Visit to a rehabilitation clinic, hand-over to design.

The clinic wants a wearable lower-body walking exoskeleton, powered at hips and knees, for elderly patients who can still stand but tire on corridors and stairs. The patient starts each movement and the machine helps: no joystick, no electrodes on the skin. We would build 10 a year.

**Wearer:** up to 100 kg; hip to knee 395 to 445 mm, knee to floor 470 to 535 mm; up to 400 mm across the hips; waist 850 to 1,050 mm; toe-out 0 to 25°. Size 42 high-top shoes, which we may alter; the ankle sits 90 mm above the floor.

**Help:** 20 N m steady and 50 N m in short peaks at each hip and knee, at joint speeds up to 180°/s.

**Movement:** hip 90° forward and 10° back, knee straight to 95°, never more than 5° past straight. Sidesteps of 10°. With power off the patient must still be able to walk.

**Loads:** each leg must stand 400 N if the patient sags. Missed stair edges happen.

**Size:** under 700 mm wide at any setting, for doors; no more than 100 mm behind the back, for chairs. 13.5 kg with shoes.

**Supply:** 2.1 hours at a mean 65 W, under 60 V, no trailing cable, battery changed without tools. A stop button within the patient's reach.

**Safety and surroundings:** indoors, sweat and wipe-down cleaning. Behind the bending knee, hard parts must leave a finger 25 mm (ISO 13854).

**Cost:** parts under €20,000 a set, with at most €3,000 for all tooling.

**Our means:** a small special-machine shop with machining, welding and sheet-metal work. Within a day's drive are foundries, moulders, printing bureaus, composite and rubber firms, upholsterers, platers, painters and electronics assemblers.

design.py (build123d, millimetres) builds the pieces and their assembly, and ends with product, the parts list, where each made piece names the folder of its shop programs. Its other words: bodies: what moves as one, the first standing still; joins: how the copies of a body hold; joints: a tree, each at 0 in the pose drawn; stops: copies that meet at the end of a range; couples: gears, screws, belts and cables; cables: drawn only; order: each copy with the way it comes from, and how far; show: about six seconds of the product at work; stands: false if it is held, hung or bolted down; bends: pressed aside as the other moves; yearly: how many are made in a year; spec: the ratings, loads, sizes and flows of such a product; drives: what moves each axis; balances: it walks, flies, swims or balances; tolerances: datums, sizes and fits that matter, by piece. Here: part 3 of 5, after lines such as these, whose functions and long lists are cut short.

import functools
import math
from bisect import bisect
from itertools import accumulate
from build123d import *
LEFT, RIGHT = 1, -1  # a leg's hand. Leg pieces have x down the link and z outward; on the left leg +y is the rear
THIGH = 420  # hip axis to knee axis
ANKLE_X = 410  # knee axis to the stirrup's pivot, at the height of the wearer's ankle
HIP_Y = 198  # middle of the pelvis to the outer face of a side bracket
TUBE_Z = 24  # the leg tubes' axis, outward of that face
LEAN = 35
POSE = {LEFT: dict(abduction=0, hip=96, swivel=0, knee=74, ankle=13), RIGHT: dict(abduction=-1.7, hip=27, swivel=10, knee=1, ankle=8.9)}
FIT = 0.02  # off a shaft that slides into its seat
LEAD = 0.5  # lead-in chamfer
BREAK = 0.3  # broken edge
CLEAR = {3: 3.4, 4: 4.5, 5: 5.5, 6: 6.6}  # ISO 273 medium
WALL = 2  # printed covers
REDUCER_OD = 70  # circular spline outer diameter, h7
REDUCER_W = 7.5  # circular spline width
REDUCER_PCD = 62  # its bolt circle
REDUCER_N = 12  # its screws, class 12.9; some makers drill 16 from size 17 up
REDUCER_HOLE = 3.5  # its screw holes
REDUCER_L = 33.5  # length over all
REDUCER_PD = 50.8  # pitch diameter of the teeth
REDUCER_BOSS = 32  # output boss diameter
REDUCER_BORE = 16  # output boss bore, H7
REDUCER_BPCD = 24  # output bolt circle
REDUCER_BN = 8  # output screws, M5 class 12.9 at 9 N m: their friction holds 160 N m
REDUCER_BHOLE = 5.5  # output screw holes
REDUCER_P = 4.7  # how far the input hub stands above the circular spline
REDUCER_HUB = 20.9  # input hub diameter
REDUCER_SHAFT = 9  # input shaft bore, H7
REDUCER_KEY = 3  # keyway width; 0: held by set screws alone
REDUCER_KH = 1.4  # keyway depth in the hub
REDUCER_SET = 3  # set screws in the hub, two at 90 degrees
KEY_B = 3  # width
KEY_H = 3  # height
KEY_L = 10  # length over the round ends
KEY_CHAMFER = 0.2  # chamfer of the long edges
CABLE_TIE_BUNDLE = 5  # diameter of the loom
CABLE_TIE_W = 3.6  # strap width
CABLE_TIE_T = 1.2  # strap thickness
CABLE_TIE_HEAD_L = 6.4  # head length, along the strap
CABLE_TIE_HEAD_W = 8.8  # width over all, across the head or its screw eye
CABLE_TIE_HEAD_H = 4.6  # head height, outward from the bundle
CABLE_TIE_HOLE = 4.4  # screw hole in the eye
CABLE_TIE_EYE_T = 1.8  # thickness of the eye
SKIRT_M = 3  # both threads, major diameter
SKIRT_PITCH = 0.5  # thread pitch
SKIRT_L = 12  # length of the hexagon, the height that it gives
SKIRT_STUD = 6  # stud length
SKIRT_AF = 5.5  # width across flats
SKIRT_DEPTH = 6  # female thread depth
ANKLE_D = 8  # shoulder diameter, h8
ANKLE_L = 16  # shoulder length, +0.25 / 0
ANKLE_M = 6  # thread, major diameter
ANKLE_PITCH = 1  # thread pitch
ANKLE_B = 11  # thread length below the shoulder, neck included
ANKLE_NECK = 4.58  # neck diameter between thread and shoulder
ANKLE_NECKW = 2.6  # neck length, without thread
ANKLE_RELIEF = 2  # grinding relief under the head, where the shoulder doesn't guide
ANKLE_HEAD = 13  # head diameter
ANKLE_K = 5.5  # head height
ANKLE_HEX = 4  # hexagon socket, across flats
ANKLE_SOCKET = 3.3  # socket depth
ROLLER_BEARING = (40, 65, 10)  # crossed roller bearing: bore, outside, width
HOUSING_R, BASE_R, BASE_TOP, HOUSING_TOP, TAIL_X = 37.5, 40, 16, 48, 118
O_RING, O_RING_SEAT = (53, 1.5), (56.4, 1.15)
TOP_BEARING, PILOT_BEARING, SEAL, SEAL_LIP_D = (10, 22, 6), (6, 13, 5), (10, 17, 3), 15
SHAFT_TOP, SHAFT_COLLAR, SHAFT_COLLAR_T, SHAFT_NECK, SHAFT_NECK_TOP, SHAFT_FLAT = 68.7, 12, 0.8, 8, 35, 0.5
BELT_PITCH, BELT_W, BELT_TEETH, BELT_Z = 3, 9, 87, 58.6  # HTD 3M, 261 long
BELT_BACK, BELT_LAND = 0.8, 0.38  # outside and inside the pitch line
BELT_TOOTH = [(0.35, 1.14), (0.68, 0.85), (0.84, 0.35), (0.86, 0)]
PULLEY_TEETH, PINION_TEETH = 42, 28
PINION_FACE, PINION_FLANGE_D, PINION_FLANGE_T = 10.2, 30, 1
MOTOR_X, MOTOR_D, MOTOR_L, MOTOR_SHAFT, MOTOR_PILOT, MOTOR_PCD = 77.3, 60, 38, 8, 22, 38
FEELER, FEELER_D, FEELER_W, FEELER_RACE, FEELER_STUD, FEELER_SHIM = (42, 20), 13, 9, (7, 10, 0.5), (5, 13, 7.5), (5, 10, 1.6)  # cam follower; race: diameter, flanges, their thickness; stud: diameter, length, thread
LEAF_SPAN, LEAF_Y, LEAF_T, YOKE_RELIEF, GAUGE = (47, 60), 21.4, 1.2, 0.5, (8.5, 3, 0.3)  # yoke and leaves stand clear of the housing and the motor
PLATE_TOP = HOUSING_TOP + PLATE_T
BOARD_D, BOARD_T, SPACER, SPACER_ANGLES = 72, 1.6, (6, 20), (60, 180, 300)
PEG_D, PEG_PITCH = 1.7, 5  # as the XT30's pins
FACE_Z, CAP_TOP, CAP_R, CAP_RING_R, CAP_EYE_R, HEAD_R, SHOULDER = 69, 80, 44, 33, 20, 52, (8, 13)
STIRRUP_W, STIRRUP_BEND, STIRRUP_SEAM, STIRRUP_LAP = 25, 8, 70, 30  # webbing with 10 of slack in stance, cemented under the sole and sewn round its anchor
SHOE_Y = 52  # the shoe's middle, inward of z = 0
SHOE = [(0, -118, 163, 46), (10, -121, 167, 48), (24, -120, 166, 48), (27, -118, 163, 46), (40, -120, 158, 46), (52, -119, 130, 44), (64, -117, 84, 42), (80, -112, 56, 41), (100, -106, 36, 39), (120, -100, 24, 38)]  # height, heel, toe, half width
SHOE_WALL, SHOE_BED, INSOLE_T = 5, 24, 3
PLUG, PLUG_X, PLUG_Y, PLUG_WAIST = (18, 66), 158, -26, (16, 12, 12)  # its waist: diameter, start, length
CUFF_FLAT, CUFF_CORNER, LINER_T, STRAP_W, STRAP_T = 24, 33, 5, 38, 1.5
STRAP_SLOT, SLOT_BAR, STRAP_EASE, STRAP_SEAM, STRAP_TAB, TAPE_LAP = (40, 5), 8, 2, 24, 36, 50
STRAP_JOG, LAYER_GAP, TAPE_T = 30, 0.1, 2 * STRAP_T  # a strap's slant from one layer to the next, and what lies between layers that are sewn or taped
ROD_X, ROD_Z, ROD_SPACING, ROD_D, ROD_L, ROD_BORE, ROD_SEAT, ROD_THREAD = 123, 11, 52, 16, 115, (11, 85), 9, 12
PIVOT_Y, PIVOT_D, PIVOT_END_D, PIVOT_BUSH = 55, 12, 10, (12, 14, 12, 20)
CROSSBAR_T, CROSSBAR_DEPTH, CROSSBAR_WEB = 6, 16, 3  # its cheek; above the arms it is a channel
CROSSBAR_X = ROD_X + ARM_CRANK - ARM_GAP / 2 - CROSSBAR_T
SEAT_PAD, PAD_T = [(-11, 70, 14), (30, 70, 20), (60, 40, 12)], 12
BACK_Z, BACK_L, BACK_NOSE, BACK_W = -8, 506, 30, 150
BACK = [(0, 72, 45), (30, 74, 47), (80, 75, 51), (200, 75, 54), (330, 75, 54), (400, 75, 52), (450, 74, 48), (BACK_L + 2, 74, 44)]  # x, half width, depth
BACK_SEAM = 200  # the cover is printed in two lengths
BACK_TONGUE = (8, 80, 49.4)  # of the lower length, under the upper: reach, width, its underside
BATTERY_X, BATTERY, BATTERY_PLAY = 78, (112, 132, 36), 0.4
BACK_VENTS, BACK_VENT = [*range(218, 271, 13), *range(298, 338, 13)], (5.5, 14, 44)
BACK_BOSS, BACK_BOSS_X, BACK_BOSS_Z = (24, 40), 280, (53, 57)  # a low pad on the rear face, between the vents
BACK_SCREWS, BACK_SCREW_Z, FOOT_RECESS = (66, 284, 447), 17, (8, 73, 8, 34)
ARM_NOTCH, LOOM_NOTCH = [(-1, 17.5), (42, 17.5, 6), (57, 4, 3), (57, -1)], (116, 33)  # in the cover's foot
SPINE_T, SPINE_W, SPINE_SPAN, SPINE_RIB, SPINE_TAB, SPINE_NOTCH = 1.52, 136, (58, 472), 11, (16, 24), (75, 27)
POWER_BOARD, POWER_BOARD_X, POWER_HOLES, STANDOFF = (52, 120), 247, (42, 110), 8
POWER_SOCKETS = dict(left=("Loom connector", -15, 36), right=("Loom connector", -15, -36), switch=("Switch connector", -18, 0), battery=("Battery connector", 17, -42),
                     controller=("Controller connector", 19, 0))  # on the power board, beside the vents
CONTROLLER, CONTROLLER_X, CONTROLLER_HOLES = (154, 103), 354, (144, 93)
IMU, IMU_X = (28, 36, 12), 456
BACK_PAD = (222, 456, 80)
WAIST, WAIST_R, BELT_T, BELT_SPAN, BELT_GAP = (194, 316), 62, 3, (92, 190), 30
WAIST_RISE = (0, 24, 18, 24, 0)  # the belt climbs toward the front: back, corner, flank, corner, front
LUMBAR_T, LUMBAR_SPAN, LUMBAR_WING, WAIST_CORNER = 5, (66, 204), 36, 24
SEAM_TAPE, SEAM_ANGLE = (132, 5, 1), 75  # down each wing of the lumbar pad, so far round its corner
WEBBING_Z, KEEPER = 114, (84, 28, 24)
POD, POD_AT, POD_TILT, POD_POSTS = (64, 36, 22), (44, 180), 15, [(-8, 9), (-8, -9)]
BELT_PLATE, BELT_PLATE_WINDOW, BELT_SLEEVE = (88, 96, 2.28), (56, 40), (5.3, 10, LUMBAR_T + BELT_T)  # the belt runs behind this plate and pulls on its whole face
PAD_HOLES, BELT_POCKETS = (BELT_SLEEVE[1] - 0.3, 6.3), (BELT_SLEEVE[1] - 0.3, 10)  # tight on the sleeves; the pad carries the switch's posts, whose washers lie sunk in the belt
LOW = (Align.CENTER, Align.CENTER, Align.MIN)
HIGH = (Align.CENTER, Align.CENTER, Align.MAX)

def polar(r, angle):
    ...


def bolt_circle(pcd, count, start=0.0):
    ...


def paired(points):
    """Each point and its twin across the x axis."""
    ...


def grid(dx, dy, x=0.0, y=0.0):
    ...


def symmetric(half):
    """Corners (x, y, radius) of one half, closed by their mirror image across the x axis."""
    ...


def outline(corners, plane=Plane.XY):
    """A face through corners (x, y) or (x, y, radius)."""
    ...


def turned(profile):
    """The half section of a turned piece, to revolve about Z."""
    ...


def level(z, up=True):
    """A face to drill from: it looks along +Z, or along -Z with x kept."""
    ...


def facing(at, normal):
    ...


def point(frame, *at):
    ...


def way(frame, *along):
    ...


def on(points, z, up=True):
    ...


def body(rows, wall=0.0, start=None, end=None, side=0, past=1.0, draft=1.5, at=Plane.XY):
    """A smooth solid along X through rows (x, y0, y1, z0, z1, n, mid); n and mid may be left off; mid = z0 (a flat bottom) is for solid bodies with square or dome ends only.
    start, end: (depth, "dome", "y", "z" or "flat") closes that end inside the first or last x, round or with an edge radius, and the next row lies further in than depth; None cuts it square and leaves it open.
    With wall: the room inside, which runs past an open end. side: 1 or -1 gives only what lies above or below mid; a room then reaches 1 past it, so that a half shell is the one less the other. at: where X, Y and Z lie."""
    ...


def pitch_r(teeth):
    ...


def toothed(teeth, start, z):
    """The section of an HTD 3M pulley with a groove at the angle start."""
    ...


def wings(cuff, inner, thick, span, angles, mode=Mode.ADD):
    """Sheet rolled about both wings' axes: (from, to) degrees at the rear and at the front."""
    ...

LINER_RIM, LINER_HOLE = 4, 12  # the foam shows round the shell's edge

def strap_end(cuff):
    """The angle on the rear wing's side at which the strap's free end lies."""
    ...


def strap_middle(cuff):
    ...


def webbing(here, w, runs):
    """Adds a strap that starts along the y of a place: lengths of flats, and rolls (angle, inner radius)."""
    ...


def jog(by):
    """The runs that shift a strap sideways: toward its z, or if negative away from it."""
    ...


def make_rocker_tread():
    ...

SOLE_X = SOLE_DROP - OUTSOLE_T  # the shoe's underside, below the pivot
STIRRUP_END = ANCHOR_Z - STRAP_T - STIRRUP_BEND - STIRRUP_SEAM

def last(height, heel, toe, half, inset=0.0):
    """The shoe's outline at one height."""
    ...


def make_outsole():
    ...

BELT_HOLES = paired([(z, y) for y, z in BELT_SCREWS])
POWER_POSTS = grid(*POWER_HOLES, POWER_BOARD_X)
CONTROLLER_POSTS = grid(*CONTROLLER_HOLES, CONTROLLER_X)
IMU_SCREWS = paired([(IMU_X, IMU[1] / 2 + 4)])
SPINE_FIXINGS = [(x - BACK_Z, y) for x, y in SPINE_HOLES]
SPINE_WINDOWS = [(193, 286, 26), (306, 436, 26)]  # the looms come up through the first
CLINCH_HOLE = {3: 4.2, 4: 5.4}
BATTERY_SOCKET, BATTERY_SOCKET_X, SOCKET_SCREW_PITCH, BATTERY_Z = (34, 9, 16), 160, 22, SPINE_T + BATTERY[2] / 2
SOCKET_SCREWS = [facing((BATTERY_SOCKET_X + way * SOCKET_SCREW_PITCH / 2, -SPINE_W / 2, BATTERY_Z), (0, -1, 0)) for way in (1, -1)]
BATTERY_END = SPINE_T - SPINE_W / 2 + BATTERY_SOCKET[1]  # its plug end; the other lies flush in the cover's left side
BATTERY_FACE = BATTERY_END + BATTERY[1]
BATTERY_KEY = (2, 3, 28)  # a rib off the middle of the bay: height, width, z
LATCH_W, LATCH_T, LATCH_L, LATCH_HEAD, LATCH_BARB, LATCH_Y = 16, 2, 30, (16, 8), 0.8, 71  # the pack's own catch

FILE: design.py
def spine_flanges(way):
    """Each flange's corners along the spine, from its bend to its edge. The right side has a tab for the battery's socket."""
    half, high = SPINE_TAB[0] / 2, SPINE_TAB[1]
    tab = lambda x, half=half, high=high: [(x - half, high, 3), (x + half, high, 3)]
    low, mid, top = BACK_SCREWS
    socket = [tab(BATTERY_SOCKET_X, BATTERY_SOCKET[0] / 2, BATTERY_Z + BATTERY_SOCKET[2] / 2)] * (way == RIGHT)
    return [tab(low), *socket, [(BACK_SEAM + 6, SPINE_RIB, 3), (mid - half, SPINE_RIB, 1), *tab(mid), (mid + half, SPINE_RIB, 1), (top - half, SPINE_RIB, 1), *tab(top)]]


SPINE_FOOT = [(SPINE_NOTCH[0], SPINE_NOTCH[1], 5), (SPINE_SPAN[0], SPINE_NOTCH[1], 3)]  # the looms go down into the crossbar's channel here


def make_spine_frame():
    t, w, (start, end) = SPINE_T, SPINE_W / 2, SPINE_SPAN
    with BuildPart() as frame:
        extrude(outline(symmetric([*SPINE_FOOT, (start, w - 2 * t), (end, w - 2 * t, 12)])), t, dir=(0, 0, 1))
        for way in (LEFT, RIGHT):
            for corners in spine_flanges(way):
                x0, x1 = corners[0][0], corners[-1][0]
                extrude(outline([(x0, 2 * t), *corners, (x1, 2 * t)], Plane.XZ.offset(-way * w)), t, dir=(0, -way, 0))
                revolve(outline([(x0, 0), (x1, 0), (x1, t), (x0, t)], Plane.XZ.offset(-way * (w - 2 * t))), Axis((0, way * (w - 2 * t), 2 * t), (way, 0, 0)), 90)
        with Locations(*(facing((x, way * w, BACK_SCREW_Z), (0, way, 0)) for x in BACK_SCREWS for way in (1, -1))):
            Hole(CLINCH_HOLE[4] / 2, t)
        with Locations(*SOCKET_SCREWS):
            Hole(CLEAR[3] / 2, t)
        for x0, x1, y in SPINE_WINDOWS:
            extrude(outline(symmetric([(x0, y, 6), (x1, y, 6)])), t, mode=Mode.SUBTRACT)
        with on(SPINE_FIXINGS, t):
            Hole(CLEAR[4] / 2, t)
        with on(POWER_POSTS + CONTROLLER_POSTS + IMU_SCREWS, t):
            Hole(CLINCH_HOLE[3] / 2, t)
    return frame.part


def battery_key(play, mode):
    """The bay's rib, or with play the pack's groove."""
    high, w, z = BATTERY_KEY
    with Locations((BATTERY_X + BATTERY[0], BATTERY_END + BATTERY[1] / 2, z)):
        Box(2 * (high + play), BATTERY[1], w + 2 * play, mode=mode)


@functools.cache
def back_cover():
    rows, ends = [(x, -w, w, -depth, depth, 7, 0) for x, w, depth in BACK], dict(start=(8, "flat"), end=(BACK_NOSE, "flat"))
    play, (length, _, depth) = BATTERY_PLAY, BATTERY
    with BuildPart() as room:
        add(body(rows, WALL, side=1, draft=0.5, **ends))
        split(bisect_by=Plane.YZ.offset(BACK_L - WALL), keep=Keep.BOTTOM)
        with Locations(*(facing((x, way * SPINE_W / 2, BACK_SCREW_Z), (0, way, 0)) for x in BACK_SCREWS for way in (1, -1))):
            Cylinder(6.5, BACK_W / 2, align=LOW, mode=Mode.SUBTRACT)
        with Locations(*((x, BATTERY_END + BACK_W, SPINE_T + play) for x in (BATTERY_X - play - WALL / 2, BATTERY_X + length + play + WALL / 2))):  # the battery's guides
            Box(WALL, 2 * BACK_W, depth + WALL, align=LOW, mode=Mode.SUBTRACT)
        with Locations(*((BATTERY_X + length / 2, y, SPINE_T + depth + play) for y in (-42, 42))):
            Box(length + 2, WALL, depth, align=LOW, mode=Mode.SUBTRACT)
        x0, x1, z0, z1 = FOOT_RECESS
        recess = lambda grow: [(x0 - grow, z0 - grow, 5), (x1 + grow, z0 - grow, 5), (x1 + grow, z1 + grow, 5), (x0 - grow, z1 + grow, 5)]
        for way in (1, -1):
            extrude(outline(recess(1.5), Plane.XZ.offset(-way * (SPINE_W / 2 + 0.5))), BACK_W / 4, dir=(0, way, 0), mode=Mode.SUBTRACT)
    with BuildPart() as cover:
        add(body(rows, side=1, draft=0.5, **ends))
        add(room.part, mode=Mode.SUBTRACT)
        for way in (1, -1):
            extrude(outline(recess(0), Plane.XZ.offset(-way * (SPINE_W / 2 + 2.5))), BACK_W / 4, dir=(0, way, 0), mode=Mode.SUBTRACT)
        with BuildSketch(Plane.XZ):
            with Locations(*((x, sum(BACK_VENT[1:]) / 2) for x in BACK_VENTS)):
                SlotOverall(BACK_VENT[2] - BACK_VENT[1], BACK_VENT[0], rotation=90)
            add(outline([(-1, -1), *ARM_NOTCH]))
        extrude(amount=BACK_W, both=True, mode=Mode.SUBTRACT)
        with Locations((BATTERY_X + length / 2, BACK_W / 2, -1)):
            Box(length + 2 * play, BACK_W / 2, 1 + SPINE_T + depth + play, align=LOW, mode=Mode.SUBTRACT)
        battery_key(0, Mode.ADD)
        with Locations((BATTERY_X, LATCH_Y, BATTERY_Z)):  # the pack's barb springs into this window
            Box(2 * (play + WALL), LATCH_HEAD[1], LATCH_W + 2, align=(Align.CENTER, Align.MAX, Align.CENTER), mode=Mode.SUBTRACT)
        with Locations((0, 0, -1)):
            Box(2 * FOOT_RECESS[0], LOOM_NOTCH[0], LOOM_NOTCH[1] + 1, align=LOW, mode=Mode.SUBTRACT)
        with Locations(*(facing((x, way * BACK_W, BACK_SCREW_Z), (0, way, 0)) for x in BACK_SCREWS for way in (1, -1))):
            CounterBoreHole(CLEAR[4] / 2, 4.2, BACK_W - SPINE_W / 2 - 2.5, BACK_W - SPINE_W / 2)
    return cover.part


def back_length(start, end):
    add(back_cover())
    with Locations(((start + end) / 2, 0, 0)):
        Box(end - start, 2 * BACK_W, 2 * BACK_W, mode=Mode.INTERSECT)


def make_lower_back_cover():
    (reach, w, low), end = BACK_TONGUE, BACK_SEAM - 0.15
    with BuildPart() as cover:
        back_length(-1, end)
        extrude(outline([(end - reach, low), (end + reach, low), (end + reach, low + WALL), (end, low + WALL), (end, low + WALL + 1.5), (end - reach, low + WALL + 1.5)], Plane.XZ), w / 2, both=True)
    return cover.part


def make_upper_back_cover():
    with BuildPart() as cover:
        back_length(BACK_SEAM + 0.15, BACK_L)
        with BuildSketch(Plane.XY.offset(BACK_BOSS_Z[0])):
            with Locations((BACK_BOSS_X, 0)):
                RectangleRounded(*BACK_BOSS, 5)
        extrude(amount=BACK_BOSS_Z[1] - BACK_BOSS_Z[0], taper=20)
    return cover.part


def make_power_board():
    with BuildPart() as board:
        with BuildSketch():
            RectangleRounded(*POWER_BOARD, 3)
            with Locations(*grid(*POWER_HOLES)):
                Circle(3.2 / 2, mode=Mode.SUBTRACT)
            with Locations(POWER_SOCKETS["battery"][1:]), GridLocations(PEG_PITCH, 1, 2, 1):
                Circle(PEG_D / 2, mode=Mode.SUBTRACT)
        extrude(amount=BOARD_T)
    return board.part


def make_back_pad():
    start, end, w = BACK_PAD
    with BuildPart() as pad:
        extrude(outline(symmetric([(start, w / 2, 20), (end, w / 2, 20)])), -PAD_T)
    return pad.part


# ---------------------------------------------------------------- Waist belt, in the pelvis's own directions

WAIST_REAR = CROSSBAR_X - LUMBAR_T - BELT_T  # the belt's inside, at the back
WAIST_FRONT = WAIST_REAR - WAIST[0]
WAIST_SIDE = WAIST[1] / 2
FLANK = (WAIST_FRONT + WAIST_R, WAIST_REAR - WAIST_R)  # the belt's straight sides, along x
FLANK_L = FLANK[1] - FLANK[0]


def waist_rise(stretch):
    return sum(WAIST_RISE[:stretch])

def waist_straight(start, end, thick, span, rise=0.0, corner=0):
    """A flat stretch of a band, whose inside runs from start to end as seen from above."""
    run = Vector(end) - Vector(start)
    plane = Plane(start, x_dir=run, z_dir=run.cross(Vector(0, 0, 1)))
    extrude(outline([(0, span[0]), (run.length, span[0] + rise, corner), (run.length, span[1] + rise, corner), (0, span[1])], plane), thick, dir=plane.z_dir)


def waist_corner(stretch, out, thick, span):
    """The rear (1) or front (3) corner of a band."""
    centre, r, low = Pos(FLANK[stretch == 1], WAIST_SIDE - WAIST_R) * Rot(0, 0, 45 * (stretch - 1)), WAIST_R + out, waist_rise(stretch)
    band = Solid.revolve(centre * outline([(r, 0), (r + thick, 0), (r + thick, 2 * span[1] + low), (r, 2 * span[1] + low)], Plane.XZ), 90, Axis(centre.position, (0, 0, 1)))
    slab = outline([(r - 9, span[0]), (r + 9, span[0]), (r + 9, span[1]), (r - 9, span[1])], Plane.XZ)
    add(band & Solid.make_loft([(centre * Rot(0, 0, 15 * k) * Pos(0, 0, low + WAIST_RISE[stretch] * k / 6) * slab).outer_wire() for k in range(-1, 8)]))


def lifted(span, stretch):
    return [z + waist_rise(stretch) for z in span]


def waist_rear(out, thick, span, flank, corner=0):
    """The right half of a band from the middle of the back to so far along the flank."""
    waist_straight((WAIST_REAR + out, 0), (WAIST_REAR + out, WAIST_SIDE - WAIST_R), thick, span)
    waist_corner(1, out, thick, span)
    waist_straight((FLANK[1], WAIST_SIDE + out), (FLANK[1] - flank, WAIST_SIDE + out), thick, lifted(span, 2), WAIST_RISE[2] * flank / FLANK_L, corner)


def waist_front(out, thick, span, gap, corner=0):
    waist_corner(3, out, thick, span)
    waist_straight((WAIST_FRONT - out, WAIST_SIDE - WAIST_R), (WAIST_FRONT - out, gap), thick, lifted(span, 4), 0, corner)


POD_SPOT = Plane((POD_AT[0], -WAIST_SIDE - BELT_T - LUMBAR_T, POD_AT[1]), x_dir=(1, 0, 0), z_dir=(0, -1, 0)).location * Rot(0, 0, -POD_TILT)


def belt_holes(at_crossbar, at_switch):
    with Locations(*(facing((CROSSBAR_X, y, z), (1, 0, 0)) for z, y in BELT_HOLES)):
        Hole(at_crossbar / 2, LUMBAR_T + BELT_T)
    with Locations(POD_SPOT), Locations(*POD_POSTS):
        Hole(at_switch / 2, LUMBAR_T + BELT_T)


def make_waist_belt():
    with BuildPart() as belt:
        waist_rear(0, BELT_T, BELT_SPAN, FLANK_L)
        waist_front(0, BELT_T, BELT_SPAN, BELT_GAP / 2, WAIST_CORNER)
        mirror(about=Plane.XZ)
        belt_holes(*BELT_POCKETS)
    return belt.part


def make_lumbar_pad():
    with BuildPart() as pad:
        waist_rear(BELT_T, LUMBAR_T, LUMBAR_SPAN, LUMBAR_WING, WAIST_CORNER)
        mirror(about=Plane.XZ)
        belt_holes(*PAD_HOLES)
    return pad.part


def make_seam_tape():
    with BuildPart() as tape:
        with BuildSketch():
            RectangleRounded(*SEAM_TAPE[:2], 1)
        extrude(amount=SEAM_TAPE[2])
    return tape.part


def seam_place(way):
    x, y = polar(WAIST_R + BELT_T + LUMBAR_T, SEAM_ANGLE)
    return Plane((FLANK[1] + x, way * (WAIST_SIDE - WAIST_R + y), sum(LUMBAR_SPAN) / 2 + WAIST_RISE[1] * SEAM_ANGLE / 90), x_dir=(0, 0, 1), z_dir=(x, way * y, 0)).location


BELT_PLATE_Z = sum(BELT_SPAN) / 2


def make_belt_plate():
    """It has x up and its z forward from the belt's inside, as its facing has."""
    with BuildPart() as plate:
        with BuildSketch():
            with Locations((BELT_PLATE_Z, 0)):
                RectangleRounded(*BELT_PLATE[:2], 10)
                RectangleRounded(*BELT_PLATE_WINDOW, 10, mode=Mode.SUBTRACT)
            with Locations(*BELT_HOLES):
                Circle(CLEAR[5] / 2, mode=Mode.SUBTRACT)
        extrude(amount=BELT_PLATE[2])
    return plate.part


def make_belt_facing():
    with BuildPart() as foam:
        with BuildSketch(Plane.XY.offset(BELT_PLATE[2])):
            with Locations((BELT_PLATE_Z, 0)):
                RectangleRounded(BELT_PLATE[0] + 2 * LINER_RIM, BELT_PLATE[1] + 2 * LINER_RIM, 10 + LINER_RIM)
            with Locations(*BELT_HOLES):
                Circle(LINER_HOLE / 2, mode=Mode.SUBTRACT)
        extrude(amount=LINER_T)
    return foam.part


BUCKLE, BUCKLE_BAR, BUCKLE_PLUG, BUCKLE_MOUTH, BUCKLE_WALL = (63, 43.5, 8.5), 4, 22, 7.5, 1.5  # side-release buckle for 38 mm webbing; its slots are as wide as its bars
WEBBING_SPAN, WEBBING_FLANK, WEBBING_FRONT = (WEBBING_Z - STRAP_W / 2, WEBBING_Z + STRAP_W / 2), FLANK_L - LUMBAR_WING - 1, WAIST_SIDE - WAIST_R
WEBBING_SEAM, WAIST_TAPE = 50, (25, 25)  # the right strap is doubled back and sewn; the left one's tail sets girths of 800 to 1080, and lies on tape
BUCKLE_OUT, TAIL_OUT = BELT_T + 2 * STRAP_T + LAYER_GAP, BELT_T + STRAP_T + TAPE_T


def webbing_start(hand):
    """Where a waist strap leaves the belt's front corner: its y runs to the buckle, its z outward."""
    return Plane((WAIST_FRONT - BELT_T, -hand * WEBBING_FRONT, WEBBING_Z + waist_rise(4)), x_dir=(0, 0, hand), z_dir=(-1, 0, 0)).location


def webbing_runs(hand):
    """Under the buckle, out through a slot, over a bar and back. The left strap takes the ladder's inner bar, and its tail is nipped under the outer one."""
    bar = BUCKLE[0] / 2 - BUCKLE_BAR * (3 if hand == LEFT else 1)
    there, high = WEBBING_FRONT - bar - STRAP_T, BUCKLE_OUT + BUCKLE_BAR
    loop = [there, (90, STRAP_T), high - BELT_T - 2 * STRAP_T, (180, BUCKLE_BAR / 2), BUCKLE_BAR - STRAP_T, (-90, STRAP_T)]
    if hand == RIGHT:
        return [*loop, WEBBING_SEAM]
    out, turn = jog(LAYER_GAP - TAPE_T), math.radians(STRAP_JOG)
    return [*loop, 3 * BUCKLE_BAR, *out, there - 4 * BUCKLE_BAR - STRAP_T - 3 * STRAP_T * math.sin(turn) - out[1] * math.cos(turn)]


def webbing_flank(out):
    """A layer of strap round the right front corner and along the flank, where the under one is sewn to the belt."""
    rise = WAIST_RISE[2] * WEBBING_FLANK / FLANK_L
    waist_straight((FLANK[0] + WEBBING_FLANK, WAIST_SIDE + out), (FLANK[0], WAIST_SIDE + out), STRAP_T, [z - rise for z in lifted(WEBBING_SPAN, 3)], rise)
    waist_corner(3, out, STRAP_T, WEBBING_SPAN)


def make_right_waist_strap():
    with BuildPart() as strap:
        webbing_flank(BELT_T)
        webbing(webbing_start(RIGHT), STRAP_W, webbing_runs(RIGHT))
    return strap.part


def make_left_waist_strap():
    with BuildPart() as strap:
        webbing_flank(BELT_T)
        webbing_flank(TAIL_OUT)
        mirror(about=Plane.XZ, mode=Mode.REPLACE)
        webbing(webbing_start(LEFT), STRAP_W, webbing_runs(LEFT))
    return strap.part


def make_strap_tail():
    with BuildPart() as tail:
        with BuildSketch():
            RectangleRounded(*KEEPER[:2], 3)
        extrude(amount=STRAP_T)
    return tail.part


POD_BUTTON = facing((-POD[0] / 2 + 4, 0, POD[2] / 2 - 1), (-1, 0, 0))
POD_POST, POD_CORD, POD_CORD_D = (6.5, 11), facing((POD[0] / 2, 0, 5), (1, 0, 0)), 5.6


def make_switch_case():
    length, w, h = POD
    rows = [(x * length, -v * w, v * w, -z * h, z * h, 3.5, 0) for x, v, z in ((-0.5, 0.42, 0.92), (-0.25, 0.5, 1), (0, 0.48, 0.98), (0.25, 0.38, 0.86), (0.5, 0.22, 0.62))]
    ends = dict(start=(5, "flat"), end=(4, "flat"))
    with BuildPart() as room:
        add(body(rows, WALL, side=1, **ends))
        with on(POD_POSTS, 0):
            Cylinder(POD_POST[0] / 2, h, align=LOW, mode=Mode.SUBTRACT)
    with BuildPart() as case:
        add(body(rows, side=1, **ends))
        add(room.part, mode=Mode.SUBTRACT)
        with on(POD_POSTS, -LUMBAR_T):
            Cylinder(POD_POST[0] / 2, LUMBAR_T, align=LOW)
        with on(POD_POSTS, -LUMBAR_T, up=False):
            Hole(2.3 / 2, POD_POST[1])
        with Locations(POD_BUTTON * Pos(0, 0, 5)):
            Hole(12.2 / 2, 8)
        with Locations(POD_CORD):
            Hole(POD_CORD_D / 2, 8)
    return case.part


# ---------------------------------------------------------------- Bought parts

HEADS = {"ISO4762": {3: (5.5, 3, 2.5), 4: (7, 4, 3), 5: (8.5, 5, 4), 6: (10, 6, 5)}, "ISO7380": {3: (5.7, 1.65, 2), 4: (7.6, 2.2, 2.5), 5: (9.5, 2.75, 3), 6: (10.5, 3.3, 4)},
         "ISO10642": {3: (6.72, 1.86, 2), 4: (8.96, 2.48, 2.5), 5: (11.2, 3.1, 3)}, "ISO4026": {3: (3, 2, 1.5), 4: (4, 2.5, 2)}}  # head's diameter and height, key


@functools.cache
def make_screw(name):
    kind, size = name.split(" M")
    d, length = (int(v) for v in size.split("x"))
    head, high, key = HEADS[kind][d]
    shape = {"ISO4762": [(d, 0), (head, 0), (head, high, d / 10), (0, high)], "ISO7380": [(d, 0), (head, 0), (head, high * 0.2), (head * 0.85, high * 0.62), (head * 0.55, high), (0, high)],
             "ISO10642": [(d, -high), (head, 0), (0, 0)], "ISO4026": [(d, 0), (0, 0)]}[kind]
    with BuildPart() as screw:
        revolve(turned([(0, -length), (d, -length, d * 0.12), *shape]), Axis.Z)
        with BuildSketch(Plane.XY.offset(shape[-1][1])):
            RegularPolygon(key / 2, 6, major_radius=False)
        extrude(amount=-high * 0.6, mode=Mode.SUBTRACT)
    return screw.part


def make_round(*profile):
    with BuildPart() as piece:
        revolve(turned(list(profile)), Axis.Z)
    return piece.part


def make_ring(bore, outside, high):
    return make_round((bore, 0), (outside, 0), (outside, high), (bore, high))


def make_dowel(d, length):
    return make_round((0, 0), (d, 0, d / 12), (d, length, d / 12), (0, length))


def make_bush(bore, outside, length, flange):
    """Its flange lies on z = 0, its sleeve below."""
    return make_round((bore, 1 - length), (outside, 1 - length, BREAK), (outside, 0), (flange, 0), (flange, 1), (bore, 1))


def race(bore, outside):
    return bore + 0.315 * (outside - bore)


def raceway(d, w):
    """The groove in which the balls hold both rings together."""
    return [(d, 0.35 * w), (d - 0.12 * w, 0.5 * w), (d, 0.65 * w)]


def make_inner_ring(bore, outside, w):
    return make_round((bore, 0, BREAK), (race(bore, outside), 0), *raceway(race(bore, outside), w), (race(bore, outside), w), (bore, w, BREAK))


def make_outer_ring(bore, outside, w):
    """With its balls and both seals."""
    lip, land = race(bore, outside) + 0.04, outside - 0.3 * (outside - bore)
    return make_round((lip, BREAK), (land, BREAK), (land, 0), (outside, 0, BREAK), (outside, w, BREAK), (land, w), (land, w - BREAK), (lip, w - BREAK), *raceway(lip, w)[::-1])


ROLLER_CIRCLE, ROLLER_V = 52, 2.7


def make_roller_inner_ring():
    (bore, _, w), p, h = ROLLER_BEARING, ROLLER_CIRCLE, ROLLER_V
    return make_round((bore, 0, LEAD), (p - 0.5, 0), (p - 0.5, w / 2 - h), (p, w / 2 - h), (p + 2 * h, w / 2), (p, w / 2 + h), (p - 0.5, w / 2 + h), (p - 0.5, w), (bore, w, LEAD))


def make_roller_outer_ring():
    (_, outside, w), p, h = ROLLER_BEARING, ROLLER_CIRCLE + 0.08, ROLLER_V
    return make_round((p, 0), (outside, 0, LEAD), (outside, w, LEAD), (p, w), (p, w / 2 + h), (p + 2 * h, w / 2), (p, w / 2 - h))


def make_reducer_circular_spline():
    with BuildPart() as ring:
        Cylinder(REDUCER_OD / 2, REDUCER_W, align=(Align.CENTER, Align.CENTER, Align.MIN))
        chamfer(ring.edges().filter_by(GeomType.CIRCLE), 0.01 * REDUCER_OD)
        Hole(0.501 * REDUCER_PD)  # the fine teeth (0.2 to 1 mm high) are drawn as smooth faces
        with PolarLocations(REDUCER_PCD / 2, REDUCER_N):
            Hole(REDUCER_HOLE / 2)
    return ring.part


def make_reducer_flexspline():
    r, t = 0.4965 * REDUCER_PD, 0.012 * REDUCER_PD  # outside radius and wall of the cup
    low, b = REDUCER_P + REDUCER_W - REDUCER_L, REDUCER_BOSS / 2
    with BuildPart() as cup:
        with BuildSketch(Plane.XZ):
            with BuildLine():
                Polyline((0, low), (b, low), (b, low + t / 2), (r - 4 * t, low + t / 2), (r - t / 2, low + 4 * t), (r - t / 2, -t), (r, 0), (r, REDUCER_W),
                         (r - 1.5 * t, REDUCER_W), (r - 1.5 * t, -t), (r - 1.5 * t, low + 4.5 * t), (r - 4.5 * t, low + 1.5 * t), (b, low + 1.5 * t), (b, low + 7 * t), (0, low + 7 * t), close=True)
            make_face()
        revolve(axis=Axis.Z)
        Hole(REDUCER_BORE / 2)
        with PolarLocations(REDUCER_BPCD / 2, REDUCER_BN):
            Hole(REDUCER_BHOLE / 2)
    return cup.part


def make_reducer_wave_generator():
    ball, mid = 0.07 * REDUCER_PD, 0.41 * REDUCER_PD  # balls of the thin bearing and their circle; its ellipse (a few tenths) isn't drawn
    up = (Align.CENTER, Align.CENTER, Align.MAX)
    with BuildPart() as plug:
        with Locations((0, 0, REDUCER_W - 0.3)):
            Cylinder(0.475 * REDUCER_PD, REDUCER_W - 0.3, align=up)
        with BuildSketch(Plane.XY.offset(REDUCER_W)):  # gap between the races, where the balls show
            Circle(mid + 0.4 * ball)
            Circle(mid - 0.4 * ball, mode=Mode.SUBTRACT)
        extrude(amount=-REDUCER_W / 2, mode=Mode.SUBTRACT)
        with Locations((0, 0, REDUCER_W / 2)):
            with PolarLocations(mid, 23):
                Sphere(ball / 2)
        with Locations((0, 0, REDUCER_W + REDUCER_P)):
            Cylinder(REDUCER_HUB / 2, REDUCER_W + REDUCER_P, align=up)
            Hole(REDUCER_SHAFT / 2)
            if REDUCER_KEY:
                with Locations((0, REDUCER_SHAFT / 4 + REDUCER_KH / 2, 0)):
                    Box(REDUCER_KEY, REDUCER_SHAFT / 2 + REDUCER_KH, 3 * (REDUCER_W + REDUCER_P), mode=Mode.SUBTRACT)
        with Locations(Location((0, -REDUCER_HUB / 4, REDUCER_W + REDUCER_P / 2), (90, 0, 0)), Location((REDUCER_HUB / 4, 0, REDUCER_W + REDUCER_P / 2), (0, 90, 0))):
            Cylinder(REDUCER_SET / 2, REDUCER_HUB / 2, mode=Mode.SUBTRACT)
    return plug.part


def make_key():
    with BuildPart() as key:
        with BuildSketch():
            SlotOverall(KEY_L, KEY_B)
        extrude(amount=KEY_H)
        chamfer(key.faces().sort_by(Axis.Z)[0].edges() + key.faces().sort_by(Axis.Z)[-1].edges(), KEY_CHAMFER)
    return key.part


def make_circlip(groove, t, wide, lug):
    with BuildPart() as clip:
        with BuildSketch():
            with Locations((0, 0.2 * wide)):
                Circle(groove / 2 + 0.8 * wide)
            with Locations((0, -0.3 * groove)):
                Rectangle(3 * lug, groove, align=(Align.CENTER, Align.MAX))
            Circle(groove / 2 + lug, mode=Mode.INTERSECT)
            Circle(groove / 2, mode=Mode.SUBTRACT)
            Rectangle(0.8 * lug, groove, align=(Align.CENTER, Align.MAX), mode=Mode.SUBTRACT)
        extrude(amount=t)
    return clip.part


def make_bore_circlip(groove, t, wide, lug):
    with BuildPart() as clip:
        with BuildSketch():
            Circle(groove)
            with Locations((0, -0.2 * wide)):
                Circle(groove / 2 - 0.8 * wide, mode=Mode.SUBTRACT)
            with Locations((0, -groove / 2)):
                Rectangle(2.6 * lug, 2 * lug)
            Circle(groove / 2, mode=Mode.INTERSECT)
            Rectangle(1.2 * lug, groove, align=(Align.CENTER, Align.MAX), mode=Mode.SUBTRACT)
        extrude(amount=t)
    return clip.part


def make_o_ring():
    with BuildPart() as ring:
        Torus(sum(O_RING) / 2, O_RING[1] / 2)
    return ring.part


def make_lip_seal():
    shaft, outside, w = SEAL
    return make_round((shaft - 0.2, 0.4), (shaft + 2, 0.4), (shaft + 2.4, 2), (outside - 2, 2), (outside - 2, 0), (outside, 0, BREAK), (outside, w), (shaft + 1, w), (shaft - 0.2, 1))


MOTOR_FLANGE_T, MOTOR_THREAD, MOTOR_SHAFT_TOP = 12, 6, 64.7


def make_motor_stator():
    base, core = HOUSING_TOP - MOTOR_FLANGE_T, HOUSING_TOP - MOTOR_L + 3
    with BuildPart() as stator:  # flange with the encoder, wound core, and the shaft's two bearings
        revolve(turned([(MOTOR_SHAFT + 0.04, core), (MOTOR_D - 9, core), (MOTOR_D - 9, base), (MOTOR_D, base), (MOTOR_D, HOUSING_TOP, LEAD), (MOTOR_PILOT - FIT, HOUSING_TOP), (MOTOR_PILOT - FIT, HOUSING_TOP + 2, BREAK),
                        (MOTOR_SHAFT + 0.04, HOUSING_TOP + 2)]), Axis.Z)
        with on(bolt_circle(MOTOR_PCD, 4, 45), HOUSING_TOP):
            Hole(4 / 2, MOTOR_THREAD)
    return stator.part


def make_motor_rotor():
    low, rim = HOUSING_TOP - MOTOR_L, HOUSING_TOP - MOTOR_FLANGE_T - 0.6
    with BuildPart() as rotor:
        revolve(turned([(0, low), (MOTOR_D, low, 2), (MOTOR_D, rim), (MOTOR_D - 8, rim), (MOTOR_D - 8, low + 2), (MOTOR_SHAFT, low + 2), (MOTOR_SHAFT, MOTOR_SHAFT_TOP, LEAD), (0, MOTOR_SHAFT_TOP)]), Axis.Z)
        with Locations((0, MOTOR_SHAFT / 2, PLATE_TOP + 1)):
            Box(MOTOR_SHAFT, 2 * SHAFT_FLAT, MOTOR_L, align=LOW, mode=Mode.SUBTRACT)
    return rotor.part


PINION_SCREW = facing((0, MOTOR_SHAFT / 2 - SHAFT_FLAT + 5, BELT_Z), (0, 1, 0))


def make_motor_pulley():
    d, low, top = 2 * (pitch_r(PINION_TEETH) - BELT_LAND), BELT_Z - PINION_FACE / 2, BELT_Z + PINION_FACE / 2
    with BuildPart() as pulley:
        extrude(toothed(PINION_TEETH, 180 / PINION_TEETH, low), PINION_FACE)
        with Locations(level(top), level(low, up=False)):
            Cylinder(PINION_FLANGE_D / 2, PINION_FLANGE_T, align=LOW)
        Hole(MOTOR_SHAFT / 2, 2 * CAP_TOP)
        with Locations(facing((0, d, BELT_Z), (0, 1, 0))):
            Cylinder(4 / 2, d, align=HIGH, mode=Mode.SUBTRACT)
    return pulley.part


def belt_wraps():
    """The pitch line's upper half, from behind the reducer pulley, under a feeler and round the motor pulley: centre, radius (negative if bent back), and the headings at which it comes and goes."""
    wheels = [(Vector(0, 0), pitch_r(PULLEY_TEETH)), (Vector(FEELER), -FEELER_D / 2 - BELT_BACK), (Vector(MOTOR_X, 0), pitch_r(PINION_TEETH))]
    runs = [math.atan2((b - a).Y, (b - a).X) - math.asin((r - q) / (b - a).length) for (a, r), (b, q) in zip(wheels, wheels[1:])]
    return [(*wheel, comes, goes) for wheel, comes, goes in zip(wheels, [math.pi / 2, *runs], [*runs, -math.pi / 2])]


def belt_line(out):
    """That half as arcs and lines, so far out from the pitch line."""
    arcs = [Edge.make_three_point_arc(*(centre + Vector(-math.sin(a), math.cos(a)) * (r + out) for a in (comes, (comes + goes) / 2, goes))) for centre, r, comes, goes in belt_wraps()]
    return [arcs[0], *(edge for a, b in zip(arcs, arcs[1:]) for edge in (Edge.make_line(a @ 1, b @ 0), b))]


def make_timing_belt():
    pitch_line, back = belt_line(0), belt_line(BELT_BACK)
    stops = [0, *accumulate(edge.length for edge in pitch_line)]

    def under(s, depth):
        k = bisect(stops, s) - 1
        edge, part = pitch_line[k], (s - stops[k]) / pitch_line[k].length
        return tuple(edge @ part + (edge % part).cross(Vector(0, 0, depth)))[:2]

    tooth = [(-u, h) for u, h in reversed(BELT_TOOTH)] + BELT_TOOTH
    inside = [under(s, BELT_LAND + h) for k in range(BELT_TEETH // 2 + 1) for u, h in tooth if (s := k * 2 * stops[-1] / BELT_TEETH + u) > 0]
    with BuildPart() as belt:
        with BuildSketch(Plane.XY.offset(BELT_Z)):
            with BuildLine():
                add(back)
                mirror(about=Plane.XZ)
            make_face()
            add(outline(symmetric(inside)), mode=Mode.SUBTRACT)
        extrude(amount=BELT_W / 2, both=True)
    return belt.part


def make_feeler_stud():
    (d, length, _), (race_d, flange, t) = FEELER_STUD, FEELER_RACE
    top = FEELER_W + 2 * t
    with BuildPart() as stud:
        revolve(turned([(0, -length), (d, -length, LEAD), (d, 0), (flange, 0), (flange, 2 * t), (race_d, 2 * t), (race_d, top - 2 * t), (flange, top - 2 * t), (flange, top), (0, top)]), Axis.Z)
        with BuildSketch(Plane.XY.offset(top)):
            RegularPolygon(1.5, 6, major_radius=False)
        extrude(amount=-3, mode=Mode.SUBTRACT)
    return stud.part


def make_feeler_roller():
    """With its needles and seals."""
    (race_d, flange, t), play = FEELER_RACE, 2 * FIT
    low, top = 2 * t + play, FEELER_W - play
    return make_round((race_d + play, low), (flange + 0.2, low), (flange + 0.2, t), (FEELER_D, t, BREAK), (FEELER_D, t + FEELER_W, BREAK), (flange + 0.2, t + FEELER_W), (flange + 0.2, top), (race_d + play, top))


def make_block(length, w, high, r=1.0):
    with BuildPart() as block:
        with BuildSketch():
            RectangleRounded(length, w, r)
        extrude(amount=high)
    return block.part


def make_connector(length, w, high):
    """A socket with its keyed plug, latched."""
    with BuildPart() as pair:
        Box(length, w, high * 0.6, align=LOW)
        Box(length - 1, w - 1, high, align=LOW)
        with Locations((0, w / 2, high * 0.4)):
            Box(length / 3, 1.6, high * 0.5, align=LOW)
    return pair.part


def make_nut(locking=False):
    with BuildPart() as nut:
        with BuildSketch():
            RegularPolygon(4, 6, major_radius=False)
        extrude(amount=4.7)
        if locking:
            Cylinder(3.6, 6.2, align=LOW)
        Hole(5 / 2)
    return nut.part


def make_skirt_standoff():
    up, down = (Align.CENTER, Align.CENTER, Align.MIN), (Align.CENTER, Align.CENTER, Align.MAX)
    with BuildPart() as standoff:
        Cylinder(0.59 * SKIRT_AF, SKIRT_L, align=up)
        chamfer(standoff.edges().filter_by(GeomType.CIRCLE), 0.08 * SKIRT_AF)  # turned ends, which cut the hexagon's corners
        with BuildSketch():
            RegularPolygon(SKIRT_AF / 2, 6, major_radius=False, rotation=30)
        extrude(amount=SKIRT_L, mode=Mode.INTERSECT)
        with Locations((0, 0, SKIRT_L)):
            Cylinder(SKIRT_M / 2, SKIRT_DEPTH, align=down, mode=Mode.SUBTRACT)  # female thread, at its major diameter
        Cylinder(SKIRT_M / 2 - 0.65 * SKIRT_PITCH, 1.5 * SKIRT_PITCH, align=down)  # undercut
        with Locations((0, 0, -1.5 * SKIRT_PITCH)):
            Cylinder(SKIRT_M / 2, SKIRT_STUD - 1.5 * SKIRT_PITCH, align=down)  # stud
        chamfer(standoff.edges().group_by(Axis.Z)[0], 0.6 * SKIRT_PITCH)
    return standoff.part


def make_spring_pin(d, length):
    with BuildPart() as pin:
        revolve(turned([(0.6 * d, 0), (d, 0, 0.4), (d, length, 0.4), (0.6 * d, length)]), Axis.Z)
        Box(d, 0.5, 2 * length, align=(Align.MIN, Align.CENTER, Align.CENTER), mode=Mode.SUBTRACT)
    return pin.part


def make_ankle_screw():
    down = (Align.CENTER, Align.CENTER, Align.MAX)
    with BuildPart() as screw:
        with Locations((0, 0, ANKLE_L + ANKLE_K)):
            Cylinder(ANKLE_HEAD / 2, ANKLE_K, align=down)
        chamfer(screw.edges().group_by(Axis.Z)[-1], 0.04 * ANKLE_HEAD)
        with BuildSketch(Plane.XY.offset(ANKLE_L + ANKLE_K)):
            RegularPolygon(ANKLE_HEX / 2, 6, major_radius=False)
        extrude(amount=-ANKLE_SOCKET, mode=Mode.SUBTRACT)
        with Locations((0, 0, ANKLE_L)):
            Cylinder(0.47 * ANKLE_D, ANKLE_RELIEF, align=down)
        with Locations((0, 0, ANKLE_L - ANKLE_RELIEF)):
            Cylinder(ANKLE_D / 2, ANKLE_L - ANKLE_RELIEF, align=down)  # the ground shoulder
        chamfer(screw.edges().group_by(Axis.Z)[0], 0.03 * ANKLE_D)
        Cylinder(ANKLE_NECK / 2, ANKLE_NECKW, align=down)
        with Locations((0, 0, -ANKLE_NECKW)):
            Cylinder(ANKLE_M / 2, ANKLE_B - ANKLE_NECKW, align=down)  # the thread, at its major diameter
        chamfer(screw.edges().group_by(Axis.Z)[0], 0.6 * ANKLE_PITCH)
    return screw.part


LACES = [(91, 61), (75, 68), (63, 77), (53, 86), (44, 96), (37, 106)]  # along the shoe, height


@functools.cache
def shoe():
    upper = SHOE[3:]
    with BuildPart() as piece:
        loft([last(*row) for row in SHOE[:4]], ruled=True)
        loft([last(*row) for row in upper])
        for x, z in LACES:
            with Locations(Pos(x - 9, 0, z - 2) * Rot(90, 0, 0)):
                Cylinder(5, 44)
        loft([last(SHOE_BED, *upper[0][1:], SHOE_WALL + 2), *(last(h - 3, heel, toe - 6, half, SHOE_WALL) for h, heel, toe, half in upper[1:-1]), last(upper[-1][0] + 1, *upper[-1][1:], SHOE_WALL)], mode=Mode.SUBTRACT)
        with Locations((0, SHOE_Y + STIRRUP_END - 1, 0)):  # the stirrup lies in the sole
            Box(STIRRUP_W + 1, 2 * STIRRUP_SEAM, STRAP_T, align=(Align.CENTER, Align.MIN, Align.MIN), mode=Mode.SUBTRACT)
    return piece.part


def make_insole():
    with BuildPart() as insole:
        extrude(last(SHOE_BED, *SHOE[3][1:], SHOE_WALL + 6), INSOLE_T, dir=(0, 0, 1))
    return insole.part


def make_insole_plug():
    (d, length), (waist, start, long) = PLUG, PLUG_WAIST
    return make_round((0, 0), (d - 5, 0), (d, 6), (d, start - 0.2), (waist, start - 0.2), (waist, start + long + 0.2), (d, start + long + 0.2), (d, length - 20), (d - 4, length - 12), (7, length), (0, length))


def make_battery():
    """Finger and thumb squeeze the latch toward the undercut grip, and draw the pack out."""
    (length, w, depth), (head, deep), x, y = BATTERY, LATCH_HEAD, BATTERY_X, BATTERY_FACE
    tip, catch, mid = x - BATTERY_PLAY - LATCH_BARB, LATCH_Y, Plane.XY.offset(BATTERY_Z)
    with BuildPart() as pack:
        extrude(outline([(x + i * length, SPINE_T + j * depth, 2.5) for i, j in ((0, 0), (1, 0), (1, 1), (0, 1))], Plane.XZ.offset(-BATTERY_END)), w, dir=(0, 1, 0))
        battery_key(BATTERY_PLAY, Mode.SUBTRACT)
        gap = [(x, y - LATCH_L), (x + 2 * LATCH_T, y - LATCH_L), (x + 2 * LATCH_T, y - deep - 1), (x + head + LATCH_T, y - deep - 1), (x + head + LATCH_T, y), (x, y)]
        extrude(outline(gap, mid), LATCH_W / 2 + 1, both=True, mode=Mode.SUBTRACT)
        arm = [(x, y - LATCH_L), (x + LATCH_T, y - LATCH_L), (x + LATCH_T, y - deep), (x + head, y - deep), (x + head, y), (x + head - 2, y), (x + head - 2, y - deep + 2), (x + LATCH_T, y - deep + 2), (x + LATCH_T, y),
               (x, y), (x, catch), (tip, catch), (tip, catch - 1), (x, catch - 5)]
        extrude(outline(arm, mid), LATCH_W / 2, both=True)
        grip = x + 2 * head
        extrude(outline([(grip, y), (grip, y - 2), (grip - 3, y - 2), (grip - 3, y - deep), (grip + head, y - deep), (grip + head, y)], mid), 12, both=True, mode=Mode.SUBTRACT)
        with BuildSketch(Plane.XZ.offset(-y)):  # the gap round its flush button
            with Locations((x + length - depth / 2, BATTERY_Z)):
                Circle(5.5)
                Circle(5, mode=Mode.SUBTRACT)
        extrude(amount=6, mode=Mode.SUBTRACT)
    return pack.part


def make_battery_socket():
    length, deep, high = BATTERY_SOCKET
    with BuildPart() as socket:
        extrude(outline([(x, z, 1) for x, z in symmetric([(-length / 2, high / 2), (length / 2, high / 2)])], Plane.XZ.offset(-BATTERY_END).shift_origin((BATTERY_SOCKET_X, BATTERY_END, BATTERY_Z))), deep, dir=(0, -1, 0))
        with Locations(*SOCKET_SCREWS):
            Hole(3 / 2, SPINE_T + 6)
    return socket.part


def make_controller():
    with BuildPart() as module:
        Box(*CONTROLLER, BOARD_T, align=LOW)
        with Locations(level(BOARD_T)):
            Box(56, 56, 14, align=LOW)  # heat sink over processor and logic
            with GridLocations(7, 1, 7, 1), Locations(level(4)):
                Box(4, 56, 14, align=LOW, mode=Mode.SUBTRACT)
            with GridLocations(CONTROLLER[0] - 14, 1, 2, 1):  # sockets
                Box(12, 64, 11, align=LOW)
        with on(grid(*CONTROLLER_HOLES), BOARD_T):
            Hole(3.2 / 2)
    return module.part


def make_inertial_unit():
    with BuildPart() as unit:
        Box(*IMU, align=LOW)
        Box(12, IMU[1] + 16, 3, align=LOW)
        with on([(x - IMU_X, y) for x, y in IMU_SCREWS], 3):
            Hole(CLEAR[3] / 2)
    return unit.part


def make_clinch_nut(d):
    return make_round((d, -0.9), (CLINCH_HOLE[d], -0.9), (CLINCH_HOLE[d], 0), (1.55 * d + 1.7, 0), (1.55 * d + 1.7, d / 2), (d, d / 2))


def buckle_half(end, length, slots):
    """A half's body, from its end along y, with its slots and its low bars."""
    way, (_, w, t) = math.copysign(1, end), BUCKLE
    with BuildSketch() as shape:
        with Locations((0, end - way * length / 2)):
            RectangleRounded(w, length, 3)
        with Locations(*((0, end - way * BUCKLE_BAR * (1.5 + 2 * k)) for k in range(slots))):
            Rectangle(STRAP_W + 1, BUCKLE_BAR, mode=Mode.SUBTRACT)
    extrude(shape.sketch, t)
    with Locations((0, end, BUCKLE_BAR)):
        Box(STRAP_W + 1, 4 * slots * BUCKLE_BAR, t, align=LOW, mode=Mode.SUBTRACT)


BUCKLE_JOINT = BUCKLE_PLUG - BUCKLE[0] / 2
PRONG_BARB, PRONG_TIP, PRONG_W = BUCKLE_JOINT + BUCKLE_MOUTH, BUCKLE[0] / 2 - 3 * BUCKLE_BAR, 36


def make_buckle_socket():
    length, w, t = BUCKLE
    with BuildPart() as socket:
        buckle_half(length / 2, length - BUCKLE_PLUG - LAYER_GAP, 1)
        with Locations((0, BUCKLE_JOINT, t / 2)):
            Box(PRONG_W + 0.4, 2 * (PRONG_TIP - BUCKLE_JOINT + 1), t - 2 * BUCKLE_WALL, mode=Mode.SUBTRACT)
        with BuildSketch():  # where the fingers press the prongs
            with Locations(*((way * w / 2, (PRONG_BARB + PRONG_TIP) / 2) for way in (1, -1))):
                RectangleRounded(14, PRONG_TIP - PRONG_BARB + 0.4, 3)
        extrude(amount=t, mode=Mode.SUBTRACT)
    return socket.part


def make_buckle_plug():
    length, w, t = BUCKLE
    arm = PRONG_W / 2
    prong = [(arm - 3, BUCKLE_JOINT), (arm, BUCKLE_JOINT), (arm, PRONG_BARB), (w / 2, PRONG_BARB), (w / 2 - 1, PRONG_BARB + 10, 20), (arm - 3, PRONG_TIP)]
    with BuildPart() as plug:
        buckle_half(-length / 2, BUCKLE_PLUG, 2)
        for way in (1, -1):
            extrude(outline([(way * x, *rest) for x, *rest in prong], Plane.XY.offset(t / 2)), t / 2 - BUCKLE_WALL - 0.2, both=True)
    return plug.part


def make_closure(cuff):
    """Both halves of the tape, pressed together between a strap's two layers."""
    with BuildPart() as tape:
        with Locations(strap_middle(cuff)):
            Box(STRAP_W, CUFF_FLAT, cuff["loop"], align=HIGH)
        wings(cuff, cuff["r"], cuff["loop"], (cuff["strap"] - STRAP_W / 2, cuff["strap"] + STRAP_W / 2), [(strap_end(cuff) + 1, 180), (180 - TAPE_LAP, 180)])
    return tape.part


def make_lead_clip():
    with BuildPart() as clip:
        revolve(turned([(0, 0), (18, 0), (18, 10, 2), (0, 10)]), Axis.Z)
        with Locations(facing((0, 0, 5), (0, 1, 0))):
            Cylinder(2, 20, mode=Mode.SUBTRACT)
    return clip.part


def make_cable_tie_tie():
    r = CABLE_TIE_BUNDLE / 2
    with BuildPart() as tie:
        with Locations((-r - CABLE_TIE_T / 2, 0, -r - CABLE_TIE_HEAD_H / 2)):
            Box(CABLE_TIE_HEAD_L, CABLE_TIE_HEAD_W, CABLE_TIE_HEAD_H)
            fillet(tie.edges().filter_by(Axis.Z), CABLE_TIE_HEAD_L / 5)
            fillet(tie.faces().sort_by(Axis.Z)[0].edges(), CABLE_TIE_T / 3)
            Box(CABLE_TIE_T * 2, CABLE_TIE_W + 0.6, CABLE_TIE_HEAD_H, mode=Mode.SUBTRACT)  # the slot for the tail
            Box(CABLE_TIE_T, CABLE_TIE_W, CABLE_TIE_HEAD_H)  # the tail, cut flush
        with BuildSketch(Plane.XZ):  # the strap leaves the head sideways and comes back down into it
            Circle(r + CABLE_TIE_T)
            with Locations((-(r + CABLE_TIE_T) / 2, -(r + CABLE_TIE_T) / 2)):
                Rectangle(r + CABLE_TIE_T, r + CABLE_TIE_T)
            Circle(r, mode=Mode.SUBTRACT)
            with Locations((-r / 2, -r / 2)):
                Rectangle(r, r, mode=Mode.SUBTRACT)
        extrude(amount=CABLE_TIE_W / 2, both=True)
        if CABLE_TIE_HOLE:  # the screw eye below the head, its back flush with the head's side, so that the tail runs along the wall
            with BuildSketch(Plane((-r - CABLE_TIE_T / 2 - CABLE_TIE_HEAD_L / 2, 0, -r - CABLE_TIE_HEAD_H - CABLE_TIE_HOLE), (0, 1, 0), (1, 0, 0))):
                Circle(CABLE_TIE_HOLE)
                with Locations((0, CABLE_TIE_HOLE / 2 + 0.5)):
                    Rectangle(1.4 * CABLE_TIE_HOLE, CABLE_TIE_HOLE + 1)
                Circle(CABLE_TIE_HOLE / 2, mode=Mode.SUBTRACT)
            extrude(amount=CABLE_TIE_EYE_T)
    return tie.part


def make_stop_button():
    return make_round((0, -12), (11, -12), (11, -4), (12, -4), (13.2, 1), (13.2, 1.9), (12, 1.9), (12, 4), (14, 4), (14, 5.5), (9, 5.5), (9, 7), (16, 7), (16, 11, 2), (0, 11))


CORD_D, COIL_R, COIL_PITCH = 3.8, 4.3, 5.2
COIL_PATH, CORD_TAIL = [(120, -168, 114), (145, -168, 52), (148, -165, -30), (136, -150, -100)], (134, -142, -113)  # it hangs behind the left side bracket
COIL_LINE = Edge.make_spline([Vector(p) for p in COIL_PATH])
BUSH_IN, BUSH_OUT = 4.5, 9  # the cord's bush, from the switch case's end

def make_coiled_cord():
    """The stop button's cord: a moulded bush, a straight lead, the coil and its tail."""
    count, points, bush = 8 * round(COIL_LINE.length / COIL_PITCH), [], POD_SPOT * POD_CORD
    for k in range(count + 1):
        along = COIL_LINE % (k / count)
        across, (a, b) = along.cross(Vector(0, 1, 0)).normalized(), polar(COIL_R, 45 * k)
        points.append(COIL_LINE @ (k / count) + across * a + across.cross(along) * b)
    start, out = (bush * Pos(0, 0, BUSH_OUT - 1)).position, Plane(bush).z_dir
    coil = Edge.make_spline(points)
    lead = Edge.make_spline([start, start + out * 13 + COIL_LINE % 0 * 9, points[0] - COIL_LINE % 0 * 14, points[0]], [out, coil % 0])
    tail = Edge.make_spline([points[-1], Vector(CORD_TAIL)], [coil % 1, COIL_LINE % 1])
    with BuildPart() as cord:
        for path in (lead, coil, tail):
            with BuildSketch(Plane(path @ 0, z_dir=path % 0)):
                Circle(CORD_D / 2)
            sweep(path=path, is_frenet=path is coil)
        add(bush * make_round((0, -BUSH_IN), (POD_CORD_D - 1, -BUSH_IN), (POD_CORD_D + 1, -WALL - 0.8), (POD_CORD_D + 1, -WALL - 0.1), (POD_CORD_D - 0.2, -WALL - 0.1), (POD_CORD_D - 0.2, 0),
                              (POD_CORD_D + 1.5, 0), (POD_CORD_D + 1.5, 2), (CORD_D + 0.8, BUSH_OUT), (0, BUSH_OUT)))
    return cord.part



SIDES = {LEFT: "left", RIGHT: "right"}


def about(point, axis, angle):
    return Pos(*point) * Location((0, 0, 0), axis, angle) * Pos(*(-v for v in point))


def leg_frames(pelvis, hand):
    """Side bracket, hip drive, thigh, thigh link, knee drive, stirrup and shoe."""
    pose, f = POSE[hand], {}
    f["bracket"] = pelvis * about((0, -hand * PIVOT_Y, ROD_Z), (-hand, 0, 0), pose["abduction"]) * Plane((0, -hand * HIP_Y, 0), x_dir=(0, 0, -1), z_dir=(0, -hand, 0)).location
    f["hip"] = f["bracket"] * Rot(0, 0, -hand * pose["hip"])
    f["thigh"] = f["hip"] * about((0, 0, TUBE_Z), (1, 0, 0), -hand * pose["swivel"])
    f["link"] = f["thigh"] * Pos(THIGH, 0, 0)
    f["knee"] = f["link"] * Rot(0, 0, hand * pose["knee"])
    f["foot"] = f["knee"] * Pos(ANKLE_X, 0, 0) * Rot(0, 0, -hand * pose["ankle"])
    f["shoe"] = f["foot"] * Plane((SOLE_X, 0, -SHOE_Y), x_dir=(0, -hand, 0), z_dir=(-1, 0, 0)).location
    return f


STANCE = leg_frames(Rot(0, -LEAN, 0), RIGHT)
HIP_HEIGHT = -min(sole.bounding_box().min.Z for sole in (STANCE["knee"] * make_rocker_tread(), STANCE["shoe"] * make_outsole()))
PELVIS = Pos(0, 0, HIP_HEIGHT) * Rot(0, -LEAN, 0)
PLATES = PELVIS * Plane((CROSSBAR_X, 0, 0), x_dir=(0, 0, 1), z_dir=(1, 0, 0)).location
SPINE = PLATES * Pos(BACK_Z, 0, CROSSBAR_DEPTH)
POD_FRAME = PELVIS * POD_SPOT
LEGS = {hand: leg_frames(PELVIS, hand) for hand in SIDES}
UP, DOWN, ALONG, BACKWARD = (0, 0, 1), (0, 0, -1), (1, 0, 0), (-1, 0, 0)

PLACES, BODIES, JOINS = {}, {"pelvis": []}, []


def place(name, body, frame, *spots):
    """Notes where the copies of a piece stand and what they move with, and gives their names."""
    first = len(PLACES.setdefault(name, []))
    PLACES[name] += [frame * spot for spot in spots or [Location()]]
    names = [f"{name}-{k + 1}" for k in range(first, len(PLACES[name]))]
    BODIES.setdefault(body, []).extend(names)
    return names


def join(these, those, how):
    JOINS.extend([a, b, how] for a in these for b in those)


def at(points, z, up=True):
    return [Pos(x, y) * level(z, up) for x, y in points]


def step(names, frame=None, side=UP, travel=40, **more):
    return {"put": names, **({"from": way(frame, *side), "travel": travel} if frame else {}), **more}


def group(name, steps, frame=None, side=UP, travel=40):
    """Builds a sub-assembly aside, then puts it in."""
    return [{"group": name, "steps": steps}, step(["@" + name], frame, side, travel)]


def bearing(name, outer_body, inner_body, frame):
    return place(f"{name} outer ring", outer_body, frame) + place(f"{name} inner ring", inner_body, frame)


JOINTS, COUPLES, DRIVES, STOPS, BENDS = [], [], [], [], []


def hinge(name, carrier, moves, frame, axis, limits=None, pose=0, **more):
    JOINTS.append({"name": name, "type": "hinge", "on": carrier, "moves": moves, "at": point(frame, 0, 0, 0), "axis": way(frame, *axis), **({"range": [v - pose for v in limits]} if limits else {}), **more})


GAUGE_SPOT = Plane((sum(LEAF_SPAN) / 2, -LEAF_Y, (HOUSING_TOP + YOKE_RELIEF + PLATE_TOP) / 2), x_dir=ALONG, z_dir=(0, 1, 0)).location


def feelers(name, f, body, sense, pinion, belt):
    """A drive's motor plate with its foil bridge and the two rollers that the belt turns, as steps."""
    plate, gauge = place("Motor plate", body, f), place("Belt gauge", body, f * GAUGE_SPOT)
    join(gauge, plate, "glue")
    steps = [step(plate), step(gauge, f, UP, 10), step(place("Feeler shim", body, f, *at(paired([FEELER]), PLATE_TOP)), f, UP, 10)]
    for k, spot in enumerate(at(paired([FEELER]), PLATE_TOP + FEELER_SHIM[2]), 1):
        wheel = f"{name} feeler {k}"
        roller = place("Feeler roller", wheel, f * spot)
        hinge(wheel, body, wheel, f * spot, (0, 0, sense))
        COUPLES.append({"follows": wheel, "drive": f"{name} rotor", "between": roller + pinion, "belt": belt[0], "crossed": True})
        steps.append(step(place("Feeler stud", body, f * spot) + roller, f, UP, 20))
    under = at(paired([FEELER]), HOUSING_TOP + YOKE_RELIEF, False)
    return [*steps, step(place("Feeler shim", body, f, *under), f, DOWN, 15), step(place("Feeler nut, thread lock", body, f * Pos(0, 0, -FEELER_SHIM[2]), *under), f, DOWN, 15)]
